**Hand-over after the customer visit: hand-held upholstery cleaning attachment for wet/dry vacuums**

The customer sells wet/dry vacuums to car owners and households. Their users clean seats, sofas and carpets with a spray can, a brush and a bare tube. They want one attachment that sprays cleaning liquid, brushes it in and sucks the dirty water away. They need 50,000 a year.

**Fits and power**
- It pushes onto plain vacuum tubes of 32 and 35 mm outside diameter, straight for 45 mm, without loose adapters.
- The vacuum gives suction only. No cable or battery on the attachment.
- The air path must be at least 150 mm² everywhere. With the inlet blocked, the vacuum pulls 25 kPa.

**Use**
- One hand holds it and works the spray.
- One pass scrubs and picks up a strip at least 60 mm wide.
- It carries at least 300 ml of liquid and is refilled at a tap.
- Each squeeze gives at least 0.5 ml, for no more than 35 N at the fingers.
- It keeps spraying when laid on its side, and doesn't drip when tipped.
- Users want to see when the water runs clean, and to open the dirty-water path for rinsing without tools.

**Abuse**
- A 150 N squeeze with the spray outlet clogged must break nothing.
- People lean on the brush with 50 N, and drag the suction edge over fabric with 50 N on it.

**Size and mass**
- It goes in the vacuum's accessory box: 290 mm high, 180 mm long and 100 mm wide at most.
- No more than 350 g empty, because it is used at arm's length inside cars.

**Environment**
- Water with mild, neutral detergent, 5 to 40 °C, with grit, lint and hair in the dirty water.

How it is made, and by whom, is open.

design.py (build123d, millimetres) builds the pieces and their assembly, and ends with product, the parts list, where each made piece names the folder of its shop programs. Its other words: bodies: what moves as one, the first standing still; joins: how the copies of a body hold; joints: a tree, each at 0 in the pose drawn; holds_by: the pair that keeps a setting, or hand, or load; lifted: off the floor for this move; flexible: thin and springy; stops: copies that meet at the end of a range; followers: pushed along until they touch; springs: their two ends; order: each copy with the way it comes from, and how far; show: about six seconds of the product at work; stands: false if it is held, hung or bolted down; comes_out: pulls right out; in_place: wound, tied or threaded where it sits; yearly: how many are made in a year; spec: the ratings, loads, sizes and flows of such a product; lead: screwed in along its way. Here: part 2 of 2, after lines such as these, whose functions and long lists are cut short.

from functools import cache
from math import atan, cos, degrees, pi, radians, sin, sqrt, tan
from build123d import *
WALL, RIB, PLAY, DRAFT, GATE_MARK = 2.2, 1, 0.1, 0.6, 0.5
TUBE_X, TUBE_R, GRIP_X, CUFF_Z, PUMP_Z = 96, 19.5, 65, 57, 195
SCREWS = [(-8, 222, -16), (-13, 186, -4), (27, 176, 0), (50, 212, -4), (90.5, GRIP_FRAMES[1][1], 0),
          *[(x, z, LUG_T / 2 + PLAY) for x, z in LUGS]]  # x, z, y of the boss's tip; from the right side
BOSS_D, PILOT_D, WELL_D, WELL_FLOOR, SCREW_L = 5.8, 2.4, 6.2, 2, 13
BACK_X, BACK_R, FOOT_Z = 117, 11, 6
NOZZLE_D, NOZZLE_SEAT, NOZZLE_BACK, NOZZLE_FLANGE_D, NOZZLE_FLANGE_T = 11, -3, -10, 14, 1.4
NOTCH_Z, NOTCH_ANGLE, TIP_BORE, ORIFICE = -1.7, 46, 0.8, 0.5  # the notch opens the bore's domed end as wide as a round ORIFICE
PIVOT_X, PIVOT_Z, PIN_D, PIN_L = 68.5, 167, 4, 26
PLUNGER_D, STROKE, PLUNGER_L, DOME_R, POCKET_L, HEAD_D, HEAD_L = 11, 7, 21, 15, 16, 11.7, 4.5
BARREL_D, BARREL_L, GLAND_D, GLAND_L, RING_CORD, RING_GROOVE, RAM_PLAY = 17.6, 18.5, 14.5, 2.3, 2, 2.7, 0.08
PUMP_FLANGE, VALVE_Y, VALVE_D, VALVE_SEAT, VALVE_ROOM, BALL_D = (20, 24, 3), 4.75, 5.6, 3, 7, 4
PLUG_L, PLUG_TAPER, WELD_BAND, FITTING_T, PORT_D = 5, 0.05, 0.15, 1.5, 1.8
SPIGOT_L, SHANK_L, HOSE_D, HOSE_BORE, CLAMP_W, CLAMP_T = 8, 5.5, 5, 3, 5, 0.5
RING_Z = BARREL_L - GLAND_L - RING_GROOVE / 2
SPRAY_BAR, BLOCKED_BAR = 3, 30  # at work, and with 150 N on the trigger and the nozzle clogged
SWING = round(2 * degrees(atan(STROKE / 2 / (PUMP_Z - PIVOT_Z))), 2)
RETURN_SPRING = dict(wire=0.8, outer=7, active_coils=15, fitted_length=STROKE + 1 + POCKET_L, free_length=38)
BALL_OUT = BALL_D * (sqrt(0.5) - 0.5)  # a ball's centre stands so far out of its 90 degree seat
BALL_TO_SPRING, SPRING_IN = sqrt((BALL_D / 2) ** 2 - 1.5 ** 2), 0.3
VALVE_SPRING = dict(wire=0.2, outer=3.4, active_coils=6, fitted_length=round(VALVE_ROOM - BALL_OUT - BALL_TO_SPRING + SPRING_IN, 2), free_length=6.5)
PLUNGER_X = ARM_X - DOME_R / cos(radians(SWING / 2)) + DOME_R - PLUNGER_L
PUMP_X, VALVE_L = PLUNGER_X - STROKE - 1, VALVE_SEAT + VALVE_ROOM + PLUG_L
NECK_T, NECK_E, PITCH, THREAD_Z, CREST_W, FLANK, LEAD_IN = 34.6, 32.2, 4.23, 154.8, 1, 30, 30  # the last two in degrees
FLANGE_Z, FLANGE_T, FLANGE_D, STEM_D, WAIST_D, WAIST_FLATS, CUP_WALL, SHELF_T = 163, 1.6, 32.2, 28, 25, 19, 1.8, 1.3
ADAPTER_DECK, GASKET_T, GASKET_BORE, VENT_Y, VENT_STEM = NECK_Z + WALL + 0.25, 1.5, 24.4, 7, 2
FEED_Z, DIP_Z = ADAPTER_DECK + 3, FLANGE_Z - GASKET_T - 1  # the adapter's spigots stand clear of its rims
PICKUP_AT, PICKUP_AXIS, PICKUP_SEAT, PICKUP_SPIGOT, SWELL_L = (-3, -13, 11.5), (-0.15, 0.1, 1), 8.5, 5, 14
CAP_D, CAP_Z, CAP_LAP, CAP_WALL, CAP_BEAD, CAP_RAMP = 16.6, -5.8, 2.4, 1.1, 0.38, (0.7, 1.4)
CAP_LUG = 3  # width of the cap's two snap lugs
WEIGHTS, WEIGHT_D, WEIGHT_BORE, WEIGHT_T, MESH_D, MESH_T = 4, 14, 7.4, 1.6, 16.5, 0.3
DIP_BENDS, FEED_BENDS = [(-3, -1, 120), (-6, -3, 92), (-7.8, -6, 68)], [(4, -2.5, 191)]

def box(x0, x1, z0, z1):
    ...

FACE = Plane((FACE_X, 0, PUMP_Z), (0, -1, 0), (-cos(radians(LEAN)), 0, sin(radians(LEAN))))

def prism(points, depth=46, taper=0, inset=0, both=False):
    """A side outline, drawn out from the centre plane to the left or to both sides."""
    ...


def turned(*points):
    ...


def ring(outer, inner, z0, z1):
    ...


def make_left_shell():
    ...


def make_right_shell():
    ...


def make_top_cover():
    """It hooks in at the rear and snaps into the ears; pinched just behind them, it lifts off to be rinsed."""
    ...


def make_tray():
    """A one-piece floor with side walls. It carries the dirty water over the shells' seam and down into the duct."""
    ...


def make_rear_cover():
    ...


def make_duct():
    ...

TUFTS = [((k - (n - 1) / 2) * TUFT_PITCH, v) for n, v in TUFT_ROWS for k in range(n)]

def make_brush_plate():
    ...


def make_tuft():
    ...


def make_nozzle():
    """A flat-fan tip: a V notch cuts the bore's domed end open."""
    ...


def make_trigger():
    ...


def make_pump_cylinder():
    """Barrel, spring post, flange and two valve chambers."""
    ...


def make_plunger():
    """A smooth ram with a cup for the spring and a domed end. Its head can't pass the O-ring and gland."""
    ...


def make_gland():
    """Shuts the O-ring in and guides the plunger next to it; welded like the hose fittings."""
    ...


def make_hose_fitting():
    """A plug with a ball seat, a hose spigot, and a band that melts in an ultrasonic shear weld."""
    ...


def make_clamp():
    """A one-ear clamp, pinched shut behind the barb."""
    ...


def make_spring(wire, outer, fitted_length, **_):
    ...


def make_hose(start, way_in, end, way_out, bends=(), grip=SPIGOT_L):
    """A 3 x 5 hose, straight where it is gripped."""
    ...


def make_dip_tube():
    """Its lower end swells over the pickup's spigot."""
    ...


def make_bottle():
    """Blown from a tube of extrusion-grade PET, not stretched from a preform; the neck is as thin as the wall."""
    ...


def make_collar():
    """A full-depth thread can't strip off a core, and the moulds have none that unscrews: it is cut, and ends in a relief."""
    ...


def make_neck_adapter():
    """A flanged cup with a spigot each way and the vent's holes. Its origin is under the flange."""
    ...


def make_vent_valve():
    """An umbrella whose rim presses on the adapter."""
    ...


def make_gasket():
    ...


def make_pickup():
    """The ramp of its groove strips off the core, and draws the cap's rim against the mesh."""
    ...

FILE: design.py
@cache
def make_pickup_cap():
    """Two lugs catch in the pickup's groove. The rim has play to go oval, so that fingers get the cap on and off."""
    r, crest, bore = CAP_D / 2 - PLAY, CAP_D / 2 + CAP_BEAD, CAP_D / 2 - CAP_WALL
    floor, foot = CAP_Z + CAP_WALL, CAP_RAMP[0] - 0.2
    with BuildPart() as p:
        add(turned((0, CAP_Z), (r - 0.9, CAP_Z), (r - 0.1, CAP_Z + 0.8), (r, foot), (r, CAP_LAP), (bore + 0.1, CAP_LAP), (bore, floor), (0, floor)))
        bead = turned((r, foot), (crest, CAP_RAMP[1]), (crest, CAP_RAMP[1] + 0.3), (r, CAP_LAP))
        add(bead & prism(box(-CAP_LUG / 2, CAP_LUG / 2, 0, CAP_LAP), both=True))
        with BuildSketch(Plane.XY.offset(CAP_Z)):  # inlets
            with PolarLocations(2.6, 4):
                Circle(1.1)
        extrude(amount=CAP_WALL, mode=Mode.SUBTRACT)
    return p.part


def make_filter():
    with BuildPart() as p:
        with BuildSketch():
            Circle(MESH_D / 2)
            with GridLocations(2.6, 2.6, 3, 3):
                Rectangle(2.2, 2.2, mode=Mode.SUBTRACT)
        extrude(amount=MESH_T)
    return p.part

# ---- Standard parts

def make_screw():
    return turned((0, -SCREW_L), (0.3, -SCREW_L), (1.45, 2.3 - SCREW_L), (1.45, 0), (2.75, 0), (2.75, 1.4), (1.8, 2.4), (0, 2.4))


def make_pin():
    r = PIN_D / 2
    return turned((0, 0), (r - 0.4, 0), (r, 0.4), (r, PIN_L - 0.4), (r - 0.4, PIN_L), (0, PIN_L))


# ---- Places

def along(x, y, way):
    """A place on the pump's level whose z points to the rear (1) or the front (-1)."""
    return Plane((x, y, PUMP_Z), (0, 1, 0), (way, 0, 0)).location


PICKUP = Plane(PICKUP_AT, z_dir=PICKUP_AXIS).location
FITTING_X, NOZZLE_FITTING = PUMP_X - VALVE_L, FACE.location * Pos(0, 0, NOZZLE_BACK) * Rot(180, 0, 0)
INLET_X, OUTLET_X = FITTING_X + PLUG_L + BALL_OUT, PUMP_X - VALVE_SEAT - BALL_OUT
HOSE_X = FITTING_X - FITTING_T

if __name__ == "__main__":
    fitting, ball, valve_spring, screw = make_hose_fitting(), Sphere(BALL_D / 2), make_spring(**VALVE_SPRING), make_screw()
    washer, clamp = ring(WEIGHT_D, WEIGHT_BORE, 0, WEIGHT_T), make_clamp()
    feed_hose = make_hose((0, 0, FEED_Z), (0, 0, 1), (HOSE_X, -VALVE_Y, PUMP_Z), (1, 0, 0), FEED_BENDS)
    delivery_hose = make_hose((HOSE_X, VALVE_Y, PUMP_Z), (-1, 0, 0), (NOZZLE_FITTING * Pos(0, 0, FITTING_T)).position, FACE.z_dir)
    assembly = Compound(children=[
        Location() * make_left_shell(),  # Left shell-1
        Location() * make_right_shell(),  # Right shell-1
        Location() * make_duct(),  # Duct-1
        Location() * make_tray(),  # Tray-1
        Location() * make_top_cover(),  # Top cover-1
        Location() * make_rear_cover(),  # Rear cover-1
        FACE.location * make_brush_plate(),  # Brush plate-1
        *[FACE.location * Pos(u, v) * make_tuft() for u, v in TUFTS],  # Tuft
        FACE.location * make_nozzle(),  # Nozzle-1
        Location() * make_trigger(),  # Trigger-1
        Location((PIVOT_X, PIN_L / 2, PIVOT_Z), (90, 0, 0)) * make_pin(),  # Pivot pin-1
        along(PUMP_X, 0, 1) * make_pump_cylinder(),  # Pump cylinder-1
        along(PLUNGER_X, 0, 1) * make_plunger(),  # Plunger-1
        along(PUMP_X + RING_Z, 0, 1) * Torus((PLUNGER_D + RING_CORD) / 2, RING_CORD / 2),  # O-ring-1
        along(PUMP_X + BARREL_L, 0, 1) * make_gland(),  # Gland-1
        along(PUMP_X, 0, 1) * make_spring(**RETURN_SPRING),  # Return spring-1
        along(INLET_X, -VALVE_Y, 1) * ball,  # Valve ball-1
        along(OUTLET_X, VALVE_Y, -1) * ball,  # Valve ball-2
        along(INLET_X + BALL_TO_SPRING, -VALVE_Y, 1) * valve_spring,  # Valve spring-1
        along(OUTLET_X - BALL_TO_SPRING, VALVE_Y, -1) * valve_spring,  # Valve spring-2
        *[along(FITTING_X, y, -1) * fitting for y in (-VALVE_Y, VALVE_Y)],  # Hose fitting
        NOZZLE_FITTING * fitting,  # Hose fitting-3
        Location() * feed_hose,  # Feed hose-1
        Location() * delivery_hose,  # Delivery hose-1
        *[place * Pos(0, 0, FITTING_T + 0.3) * clamp for place in (along(FITTING_X, VALVE_Y, -1), NOZZLE_FITTING)],  # Hose clamp
        Location((0, 0, FLANGE_Z)) * make_neck_adapter(),  # Neck adapter-1
        Location((0, VENT_Y, FLANGE_Z)) * make_vent_valve(),  # Vent valve-1
        Location((0, 0, FLANGE_Z - GASKET_T)) * make_gasket(),  # Neck gasket-1
        Location() * make_collar(),  # Collar-1
        Location() * make_bottle(),  # Bottle-1
        Location() * make_dip_tube(),  # Dip tube-1
        PICKUP * make_pickup(),  # Pickup-1
        PICKUP * make_pickup_cap(),  # Pickup cap-1
        PICKUP * Pos(0, 0, CAP_LAP) * make_filter(),  # Filter mesh-1
        *[PICKUP * Pos(0, 0, CAP_Z + CAP_WALL + k * WEIGHT_T) * washer for k in range(WEIGHTS)],  # Weight
        *[Location((x, y + WELL_FLOOR, z), (-90, 0, 0)) * screw for x, z, y in SCREWS],  # Screw
    ])

ORANGE, BLACK, WHITE = "#f8421a plastic", "#252525 plastic", "#ecebe8 plastic"
LEFT, RIGHT, UP, DOWN, FRONT, REAR = [0, -1, 0], [0, 1, 0], [0, 0, 1], [0, 0, -1], [-1, 0, 0], [1, 0, 0]
TUFT_COPIES, SCREW_COPIES = [f"Tuft-{k + 1}" for k in range(len(TUFTS))], [f"Screw-{k + 1}" for k in range(len(SCREWS))]
HOSE = {"bought": "soft polyether polyurethane hose 3 x 5, 8 bar, cut to length", "material": "TPU", "finish": "#d8d4d2 plastic", "tube": HOSE_D}
VALVE_LIFT = 0.8  # more than the flow lifts a ball; its spring would let it go 3.5


def made(name, material, finish):
    return {name: {"folder": name.lower().replace(" ", "_"), "material": material, "finish": finish}}


def put(copies, way, travel):
    return {"put": copies if isinstance(copies, list) else [copies], "from": list(way), "travel": travel}


product = {
    "name": "Upholstery spray, brush and suction attachment",
    "yearly": 50000,
    "pieces": {
        **made("Left shell", "ABS", ORANGE), **made("Right shell", "ABS", ORANGE), **made("Duct", "ABS", BLACK),
        **made("Top cover", "PC", "clear"), **made("Rear cover", "PC", "clear"), **made("Tray", "PC", "clear"),
        **made("Brush plate", "PP", "#454545 plastic"), **made("Nozzle", "PP", "#a5a19b plastic"), **made("Trigger", "PA6-GF30", BLACK),
        **made("Pump cylinder", "PP", WHITE), **made("Plunger", "acetal (POM)", WHITE), **made("Gland", "PP", WHITE), **made("Hose fitting", "PP", WHITE),
        **made("Return spring", "stainless steel 304", "stainless steel"), **made("Valve spring", "stainless steel 304", "stainless steel"),
        **made("Neck adapter", "PP", BLACK), **made("Vent valve", "silicone", WHITE), **made("Neck gasket", "rubber EPDM", "black rubber"),
        **made("Collar", "PP", BLACK), **made("Bottle", "PET", "clear"),
        **made("Pickup", "PP", WHITE), **made("Pickup cap", "PP", WHITE),
        "Weight": {"bought": "stainless washer DIN 125 M7, 7.4 x 14 x 1.6", "material": "stainless steel 304", "finish": "stainless steel"},
        "Tuft": {"bought": "nylon 6.12 filament tuft with wire anchor", "material": "nylon", "finish": "#111111 plastic", "grams": 0.15},  # bought as filament and wire, and tufted in the plate
        "Filter mesh": {"bought": "woven PP filter mesh disc 16.5 mm, 0.15 mm openings", "material": "PP", "finish": WHITE},
        "Delivery hose": {"bought": "flexible PA12 pressure tube 3 x 5, 35 bar, cut to length", "material": "nylon", "finish": WHITE, "flexible": True},
        "Hose clamp": {"bought": "stainless one-ear hose clamp, range 4.7 to 5.7, band 5 x 0.5", "material": "stainless steel 304", "finish": "stainless steel"},
        "Feed hose": HOSE, "Dip tube": {**HOSE, "bought": "silicone hose 3 x 5, cut to length", "material": "silicone"},
        "O-ring": {"bought": f"ORING {PLUNGER_D}x{RING_CORD}", "material": "rubber NBR"},  # 50 Shore A, in a groove packed with waterproof silicone grease
        "Valve ball": {"bought": f"stainless steel 316 ball {BALL_D} mm, grade 100", "material": "stainless steel 316", "finish": "stainless steel"},
        "Pivot pin": {"bought": f"ISO2338 {PIN_D}x{PIN_L}", "material": "stainless steel 304"},
        "Screw": {"bought": f"TAPPING 2.9x{SCREW_L}"},
    },
    "bodies": {
        "frame": ["Left shell-1"], "trigger": ["Trigger-1"], "plunger": ["Plunger-1"],
        "inlet ball": ["Valve ball-1"], "outlet ball": ["Valve ball-2"], "collar": ["Collar-1"], "bottle": ["Bottle-1"],
    },
    "joins": [
        ["Rear cover-1", "Duct-1", "glue"], ["Tray-1", "Duct-1", "glue"], ["Tray-1", "Rear cover-1", "glue"],  # a clear, gap-filling bead all along
        ["Top cover-1", "Left shell-1", "snap"], ["Top cover-1", "Right shell-1", "snap"],
        *[[tuft, "Brush plate-1", "press"] for tuft in TUFT_COPIES],  # held by wire anchors that bite into the holes' walls
        ["Hose fitting-1", "Pump cylinder-1", "weld"], ["Hose fitting-2", "Pump cylinder-1", "weld"], ["Hose fitting-3", "Nozzle-1", "weld"],
        ["Gland-1", "Pump cylinder-1", "weld"],  # ultrasonic; drawn before the band melts
        ["Feed hose-1", "Neck adapter-1", "press"], ["Feed hose-1", "Hose fitting-1", "press"],
        ["Delivery hose-1", "Hose fitting-2", "press"], ["Delivery hose-1", "Hose fitting-3", "press"],
        ["Hose clamp-1", "Delivery hose-1", "crimp"], ["Hose clamp-2", "Delivery hose-1", "crimp"],
        ["Dip tube-1", "Neck adapter-1", "press"], ["Pickup-1", "Dip tube-1", "press"], ["Pickup cap-1", "Pickup-1", "snap"],
        ["Vent valve-1", "Neck adapter-1", "snap"],
    ],
    "joints": [
        {"name": "squeeze", "type": "hinge", "on": "frame", "moves": "trigger", "at": [PIVOT_X, 0, PIVOT_Z], "axis": LEFT, "range": [0, SWING]},
        {"name": "stroke", "type": "slide", "on": "frame", "moves": "plunger", "at": [PLUNGER_X, 0, PUMP_Z], "axis": FRONT, "range": [0, STROKE]},
        {"name": "inlet", "type": "slide", "on": "frame", "moves": "inlet ball", "at": [INLET_X, -VALVE_Y, PUMP_Z], "axis": REAR, "range": [0, VALVE_LIFT], "holds_by": "load"},
        {"name": "outlet", "type": "slide", "on": "frame", "moves": "outlet ball", "at": [OUTLET_X, VALVE_Y, PUMP_Z], "axis": FRONT, "range": [0, VALVE_LIFT], "holds_by": "load"},
        {"name": "collar", "type": "hinge", "on": "frame", "moves": "collar", "at": [0, 0, FLANGE_Z], "axis": UP},
        {"name": "unscrew", "type": "screw", "on": "collar", "moves": "bottle", "at": [0, 0, THREAD_Z], "axis": DOWN, "pitch": PITCH, "range": [0, 540],
         "comes_out": True, "lifted": True, "holds_by": ["Neck gasket-1", "Bottle-1"]},  # the thread's friction under the gasket's pressure holds collar and bottle
    ],
    "stops": [{"joint": "squeeze", "at": at, "between": ["Trigger-1", "Duct-1"]} for at in (0, SWING)],
    "followers": [{"joint": "stroke", "between": ["Plunger-1", "Trigger-1"], "toward": -1}],

    "springs": [
        {"copy": "Return spring-1", "from": ["frame", [PUMP_X, 0, PUMP_Z]], "to": ["plunger", [PLUNGER_X + POCKET_L, 0, PUMP_Z]]},
        {"copy": "Valve spring-1", "from": ["inlet ball", [INLET_X + BALL_TO_SPRING, -VALVE_Y, PUMP_Z]], "to": ["frame", [PUMP_X - VALVE_SEAT + SPRING_IN, -VALVE_Y, PUMP_Z]]},
        {"copy": "Valve spring-2", "from": ["outlet ball", [OUTLET_X - BALL_TO_SPRING, VALVE_Y, PUMP_Z]], "to": ["frame", [FITTING_X + PLUG_L - SPRING_IN, VALVE_Y, PUMP_Z]]},
    ],
    "order": [
        {"group": "tip", "steps": [{"put": ["Nozzle-1"]}, put("Hose fitting-3", -FACE.z_dir, 10)]},
        {"group": "brush", "steps": [{"put": ["Brush plate-1"]}, put(TUFT_COPIES, FACE.z_dir, 10)]},
        {"group": "ram", "steps": [{"put": ["Plunger-1"]}, put("O-ring-1", REAR, 20), put("Gland-1", REAR, 20)]},
        {"group": "line", "steps": [{"put": ["Delivery hose-1"]}, put("Hose clamp-1", REAR, 8), put("Hose clamp-2", FACE.z_dir, 8)]},
        {"group": "sprayer", "steps": [{"put": ["Pump cylinder-1"]}, put(["Valve spring-1", "Valve ball-2"], FRONT, 16), put(["Valve ball-1", "Valve spring-2"], FRONT, 16),
                                       put(["Hose fitting-1", "Hose fitting-2"], FRONT, 10), put("Return spring-1", REAR, 25), put("@ram", REAR, 22),
                                       put("@line", FRONT, 10), put("@tip", FACE.z_dir, 10), put("@brush", FACE.z_dir, 12)]},
        {"group": "neck", "steps": [{"put": ["Neck adapter-1"]}, put("Vent valve-1", DOWN, 12), put("Neck gasket-1", DOWN, 12), put("Collar-1", UP, 25)]},
        {"group": "channel", "steps": [{"put": ["Duct-1"]}, put("Tray-1", UP, 20), put("Rear cover-1", UP, 70)]},
        {"group": "pickup", "steps": [{"put": ["Pickup cap-1"]}, *[put(f"Weight-{k + 1}", PICKUP.z_axis.direction, 10) for k in range(WEIGHTS)],
                                      put("Filter mesh-1", PICKUP.z_axis.direction, 10), put("Pickup-1", PICKUP.z_axis.direction, 10), put("Dip tube-1", PICKUP.z_axis.direction, 15)]},
        {"put": ["Left shell-1"]}, put("@channel", RIGHT, 50), {"put": ["Trigger-1"], "path": [[0, 10, 0], [-9.5, 0, 0], [0, 25, 0]]}, put("Pivot pin-1", RIGHT, 40),
        put("@sprayer", RIGHT, 85), put("@neck", RIGHT, 30),
        {"put": ["Feed hose-1"], "in_place": "threaded"},  # bent by hand and pushed on both spigots
        put("Right shell-1", RIGHT, 65), put(SCREW_COPIES, RIGHT, 70), {"put": ["Top cover-1"], "path": [[-4, 0, 2.2], [-4, 0, 20]]}, put("@pickup", DOWN, 15),
        {"put": ["Bottle-1"], "path": [[0, 0, -10], [0, 0, -60], [-3, -12, 0], [0, 0, -100]], "lead": PITCH, "at": [0, 0, THREAD_Z]},
    ],
    "show": [
        {"move": {"squeeze": SWING, "outlet": VALVE_LIFT}, "seconds": 0.8}, {"move": {"squeeze": 0, "outlet": 0, "inlet": VALVE_LIFT}, "seconds": 0.7},
        {"move": {"squeeze": SWING, "outlet": VALVE_LIFT, "inlet": 0}, "seconds": 0.8}, {"move": {"squeeze": 0, "outlet": 0}, "seconds": 0.7},
        {"move": {"unscrew": 540}, "seconds": 1.5}, {"move": {"unscrew": 0}, "seconds": 1.5},
    ],
    "stands": False,
    "spec": {
        "work": [{"drive": "squeeze", "by": "hand", "out": "stroke", "travel": STROKE, "newtons": round(SPRAY_BAR / 10 * pi * PLUNGER_D ** 2 / 4, 1)}],
        "loads": [{"joint": "squeeze", "newtons": 150}, {"in": "Pump cylinder-1", "bar": BLOCKED_BAR}, {"joint": "unscrew", "newton_metres": 2},
                  {"on": "Brush plate-1", "newtons": 50, "way": REAR}, {"on": "Bottle-1", "newtons": 4, "way": DOWN}],
        "flows": [
            {"of": "water", "bar": SPRAY_BAR, "in": list((PICKUP * Pos(2.6, 0, CAP_Z + 0.5)).position), "out": list(FACE.from_local_coords((0, 0, -3.5))),
             "open": {"inlet": VALVE_LIFT, "outlet": VALVE_LIFT}, "shut": {"inlet": 0, "outlet": 0}, "bore": ORIFICE},
            {"of": "air", "bar": 0.25, "in": [-33, 0, 250], "out": [TUBE_X, 0, FOOT_Z + 3], "bore": 4},  # a vacuum, not a pressure
        ],
    },
}
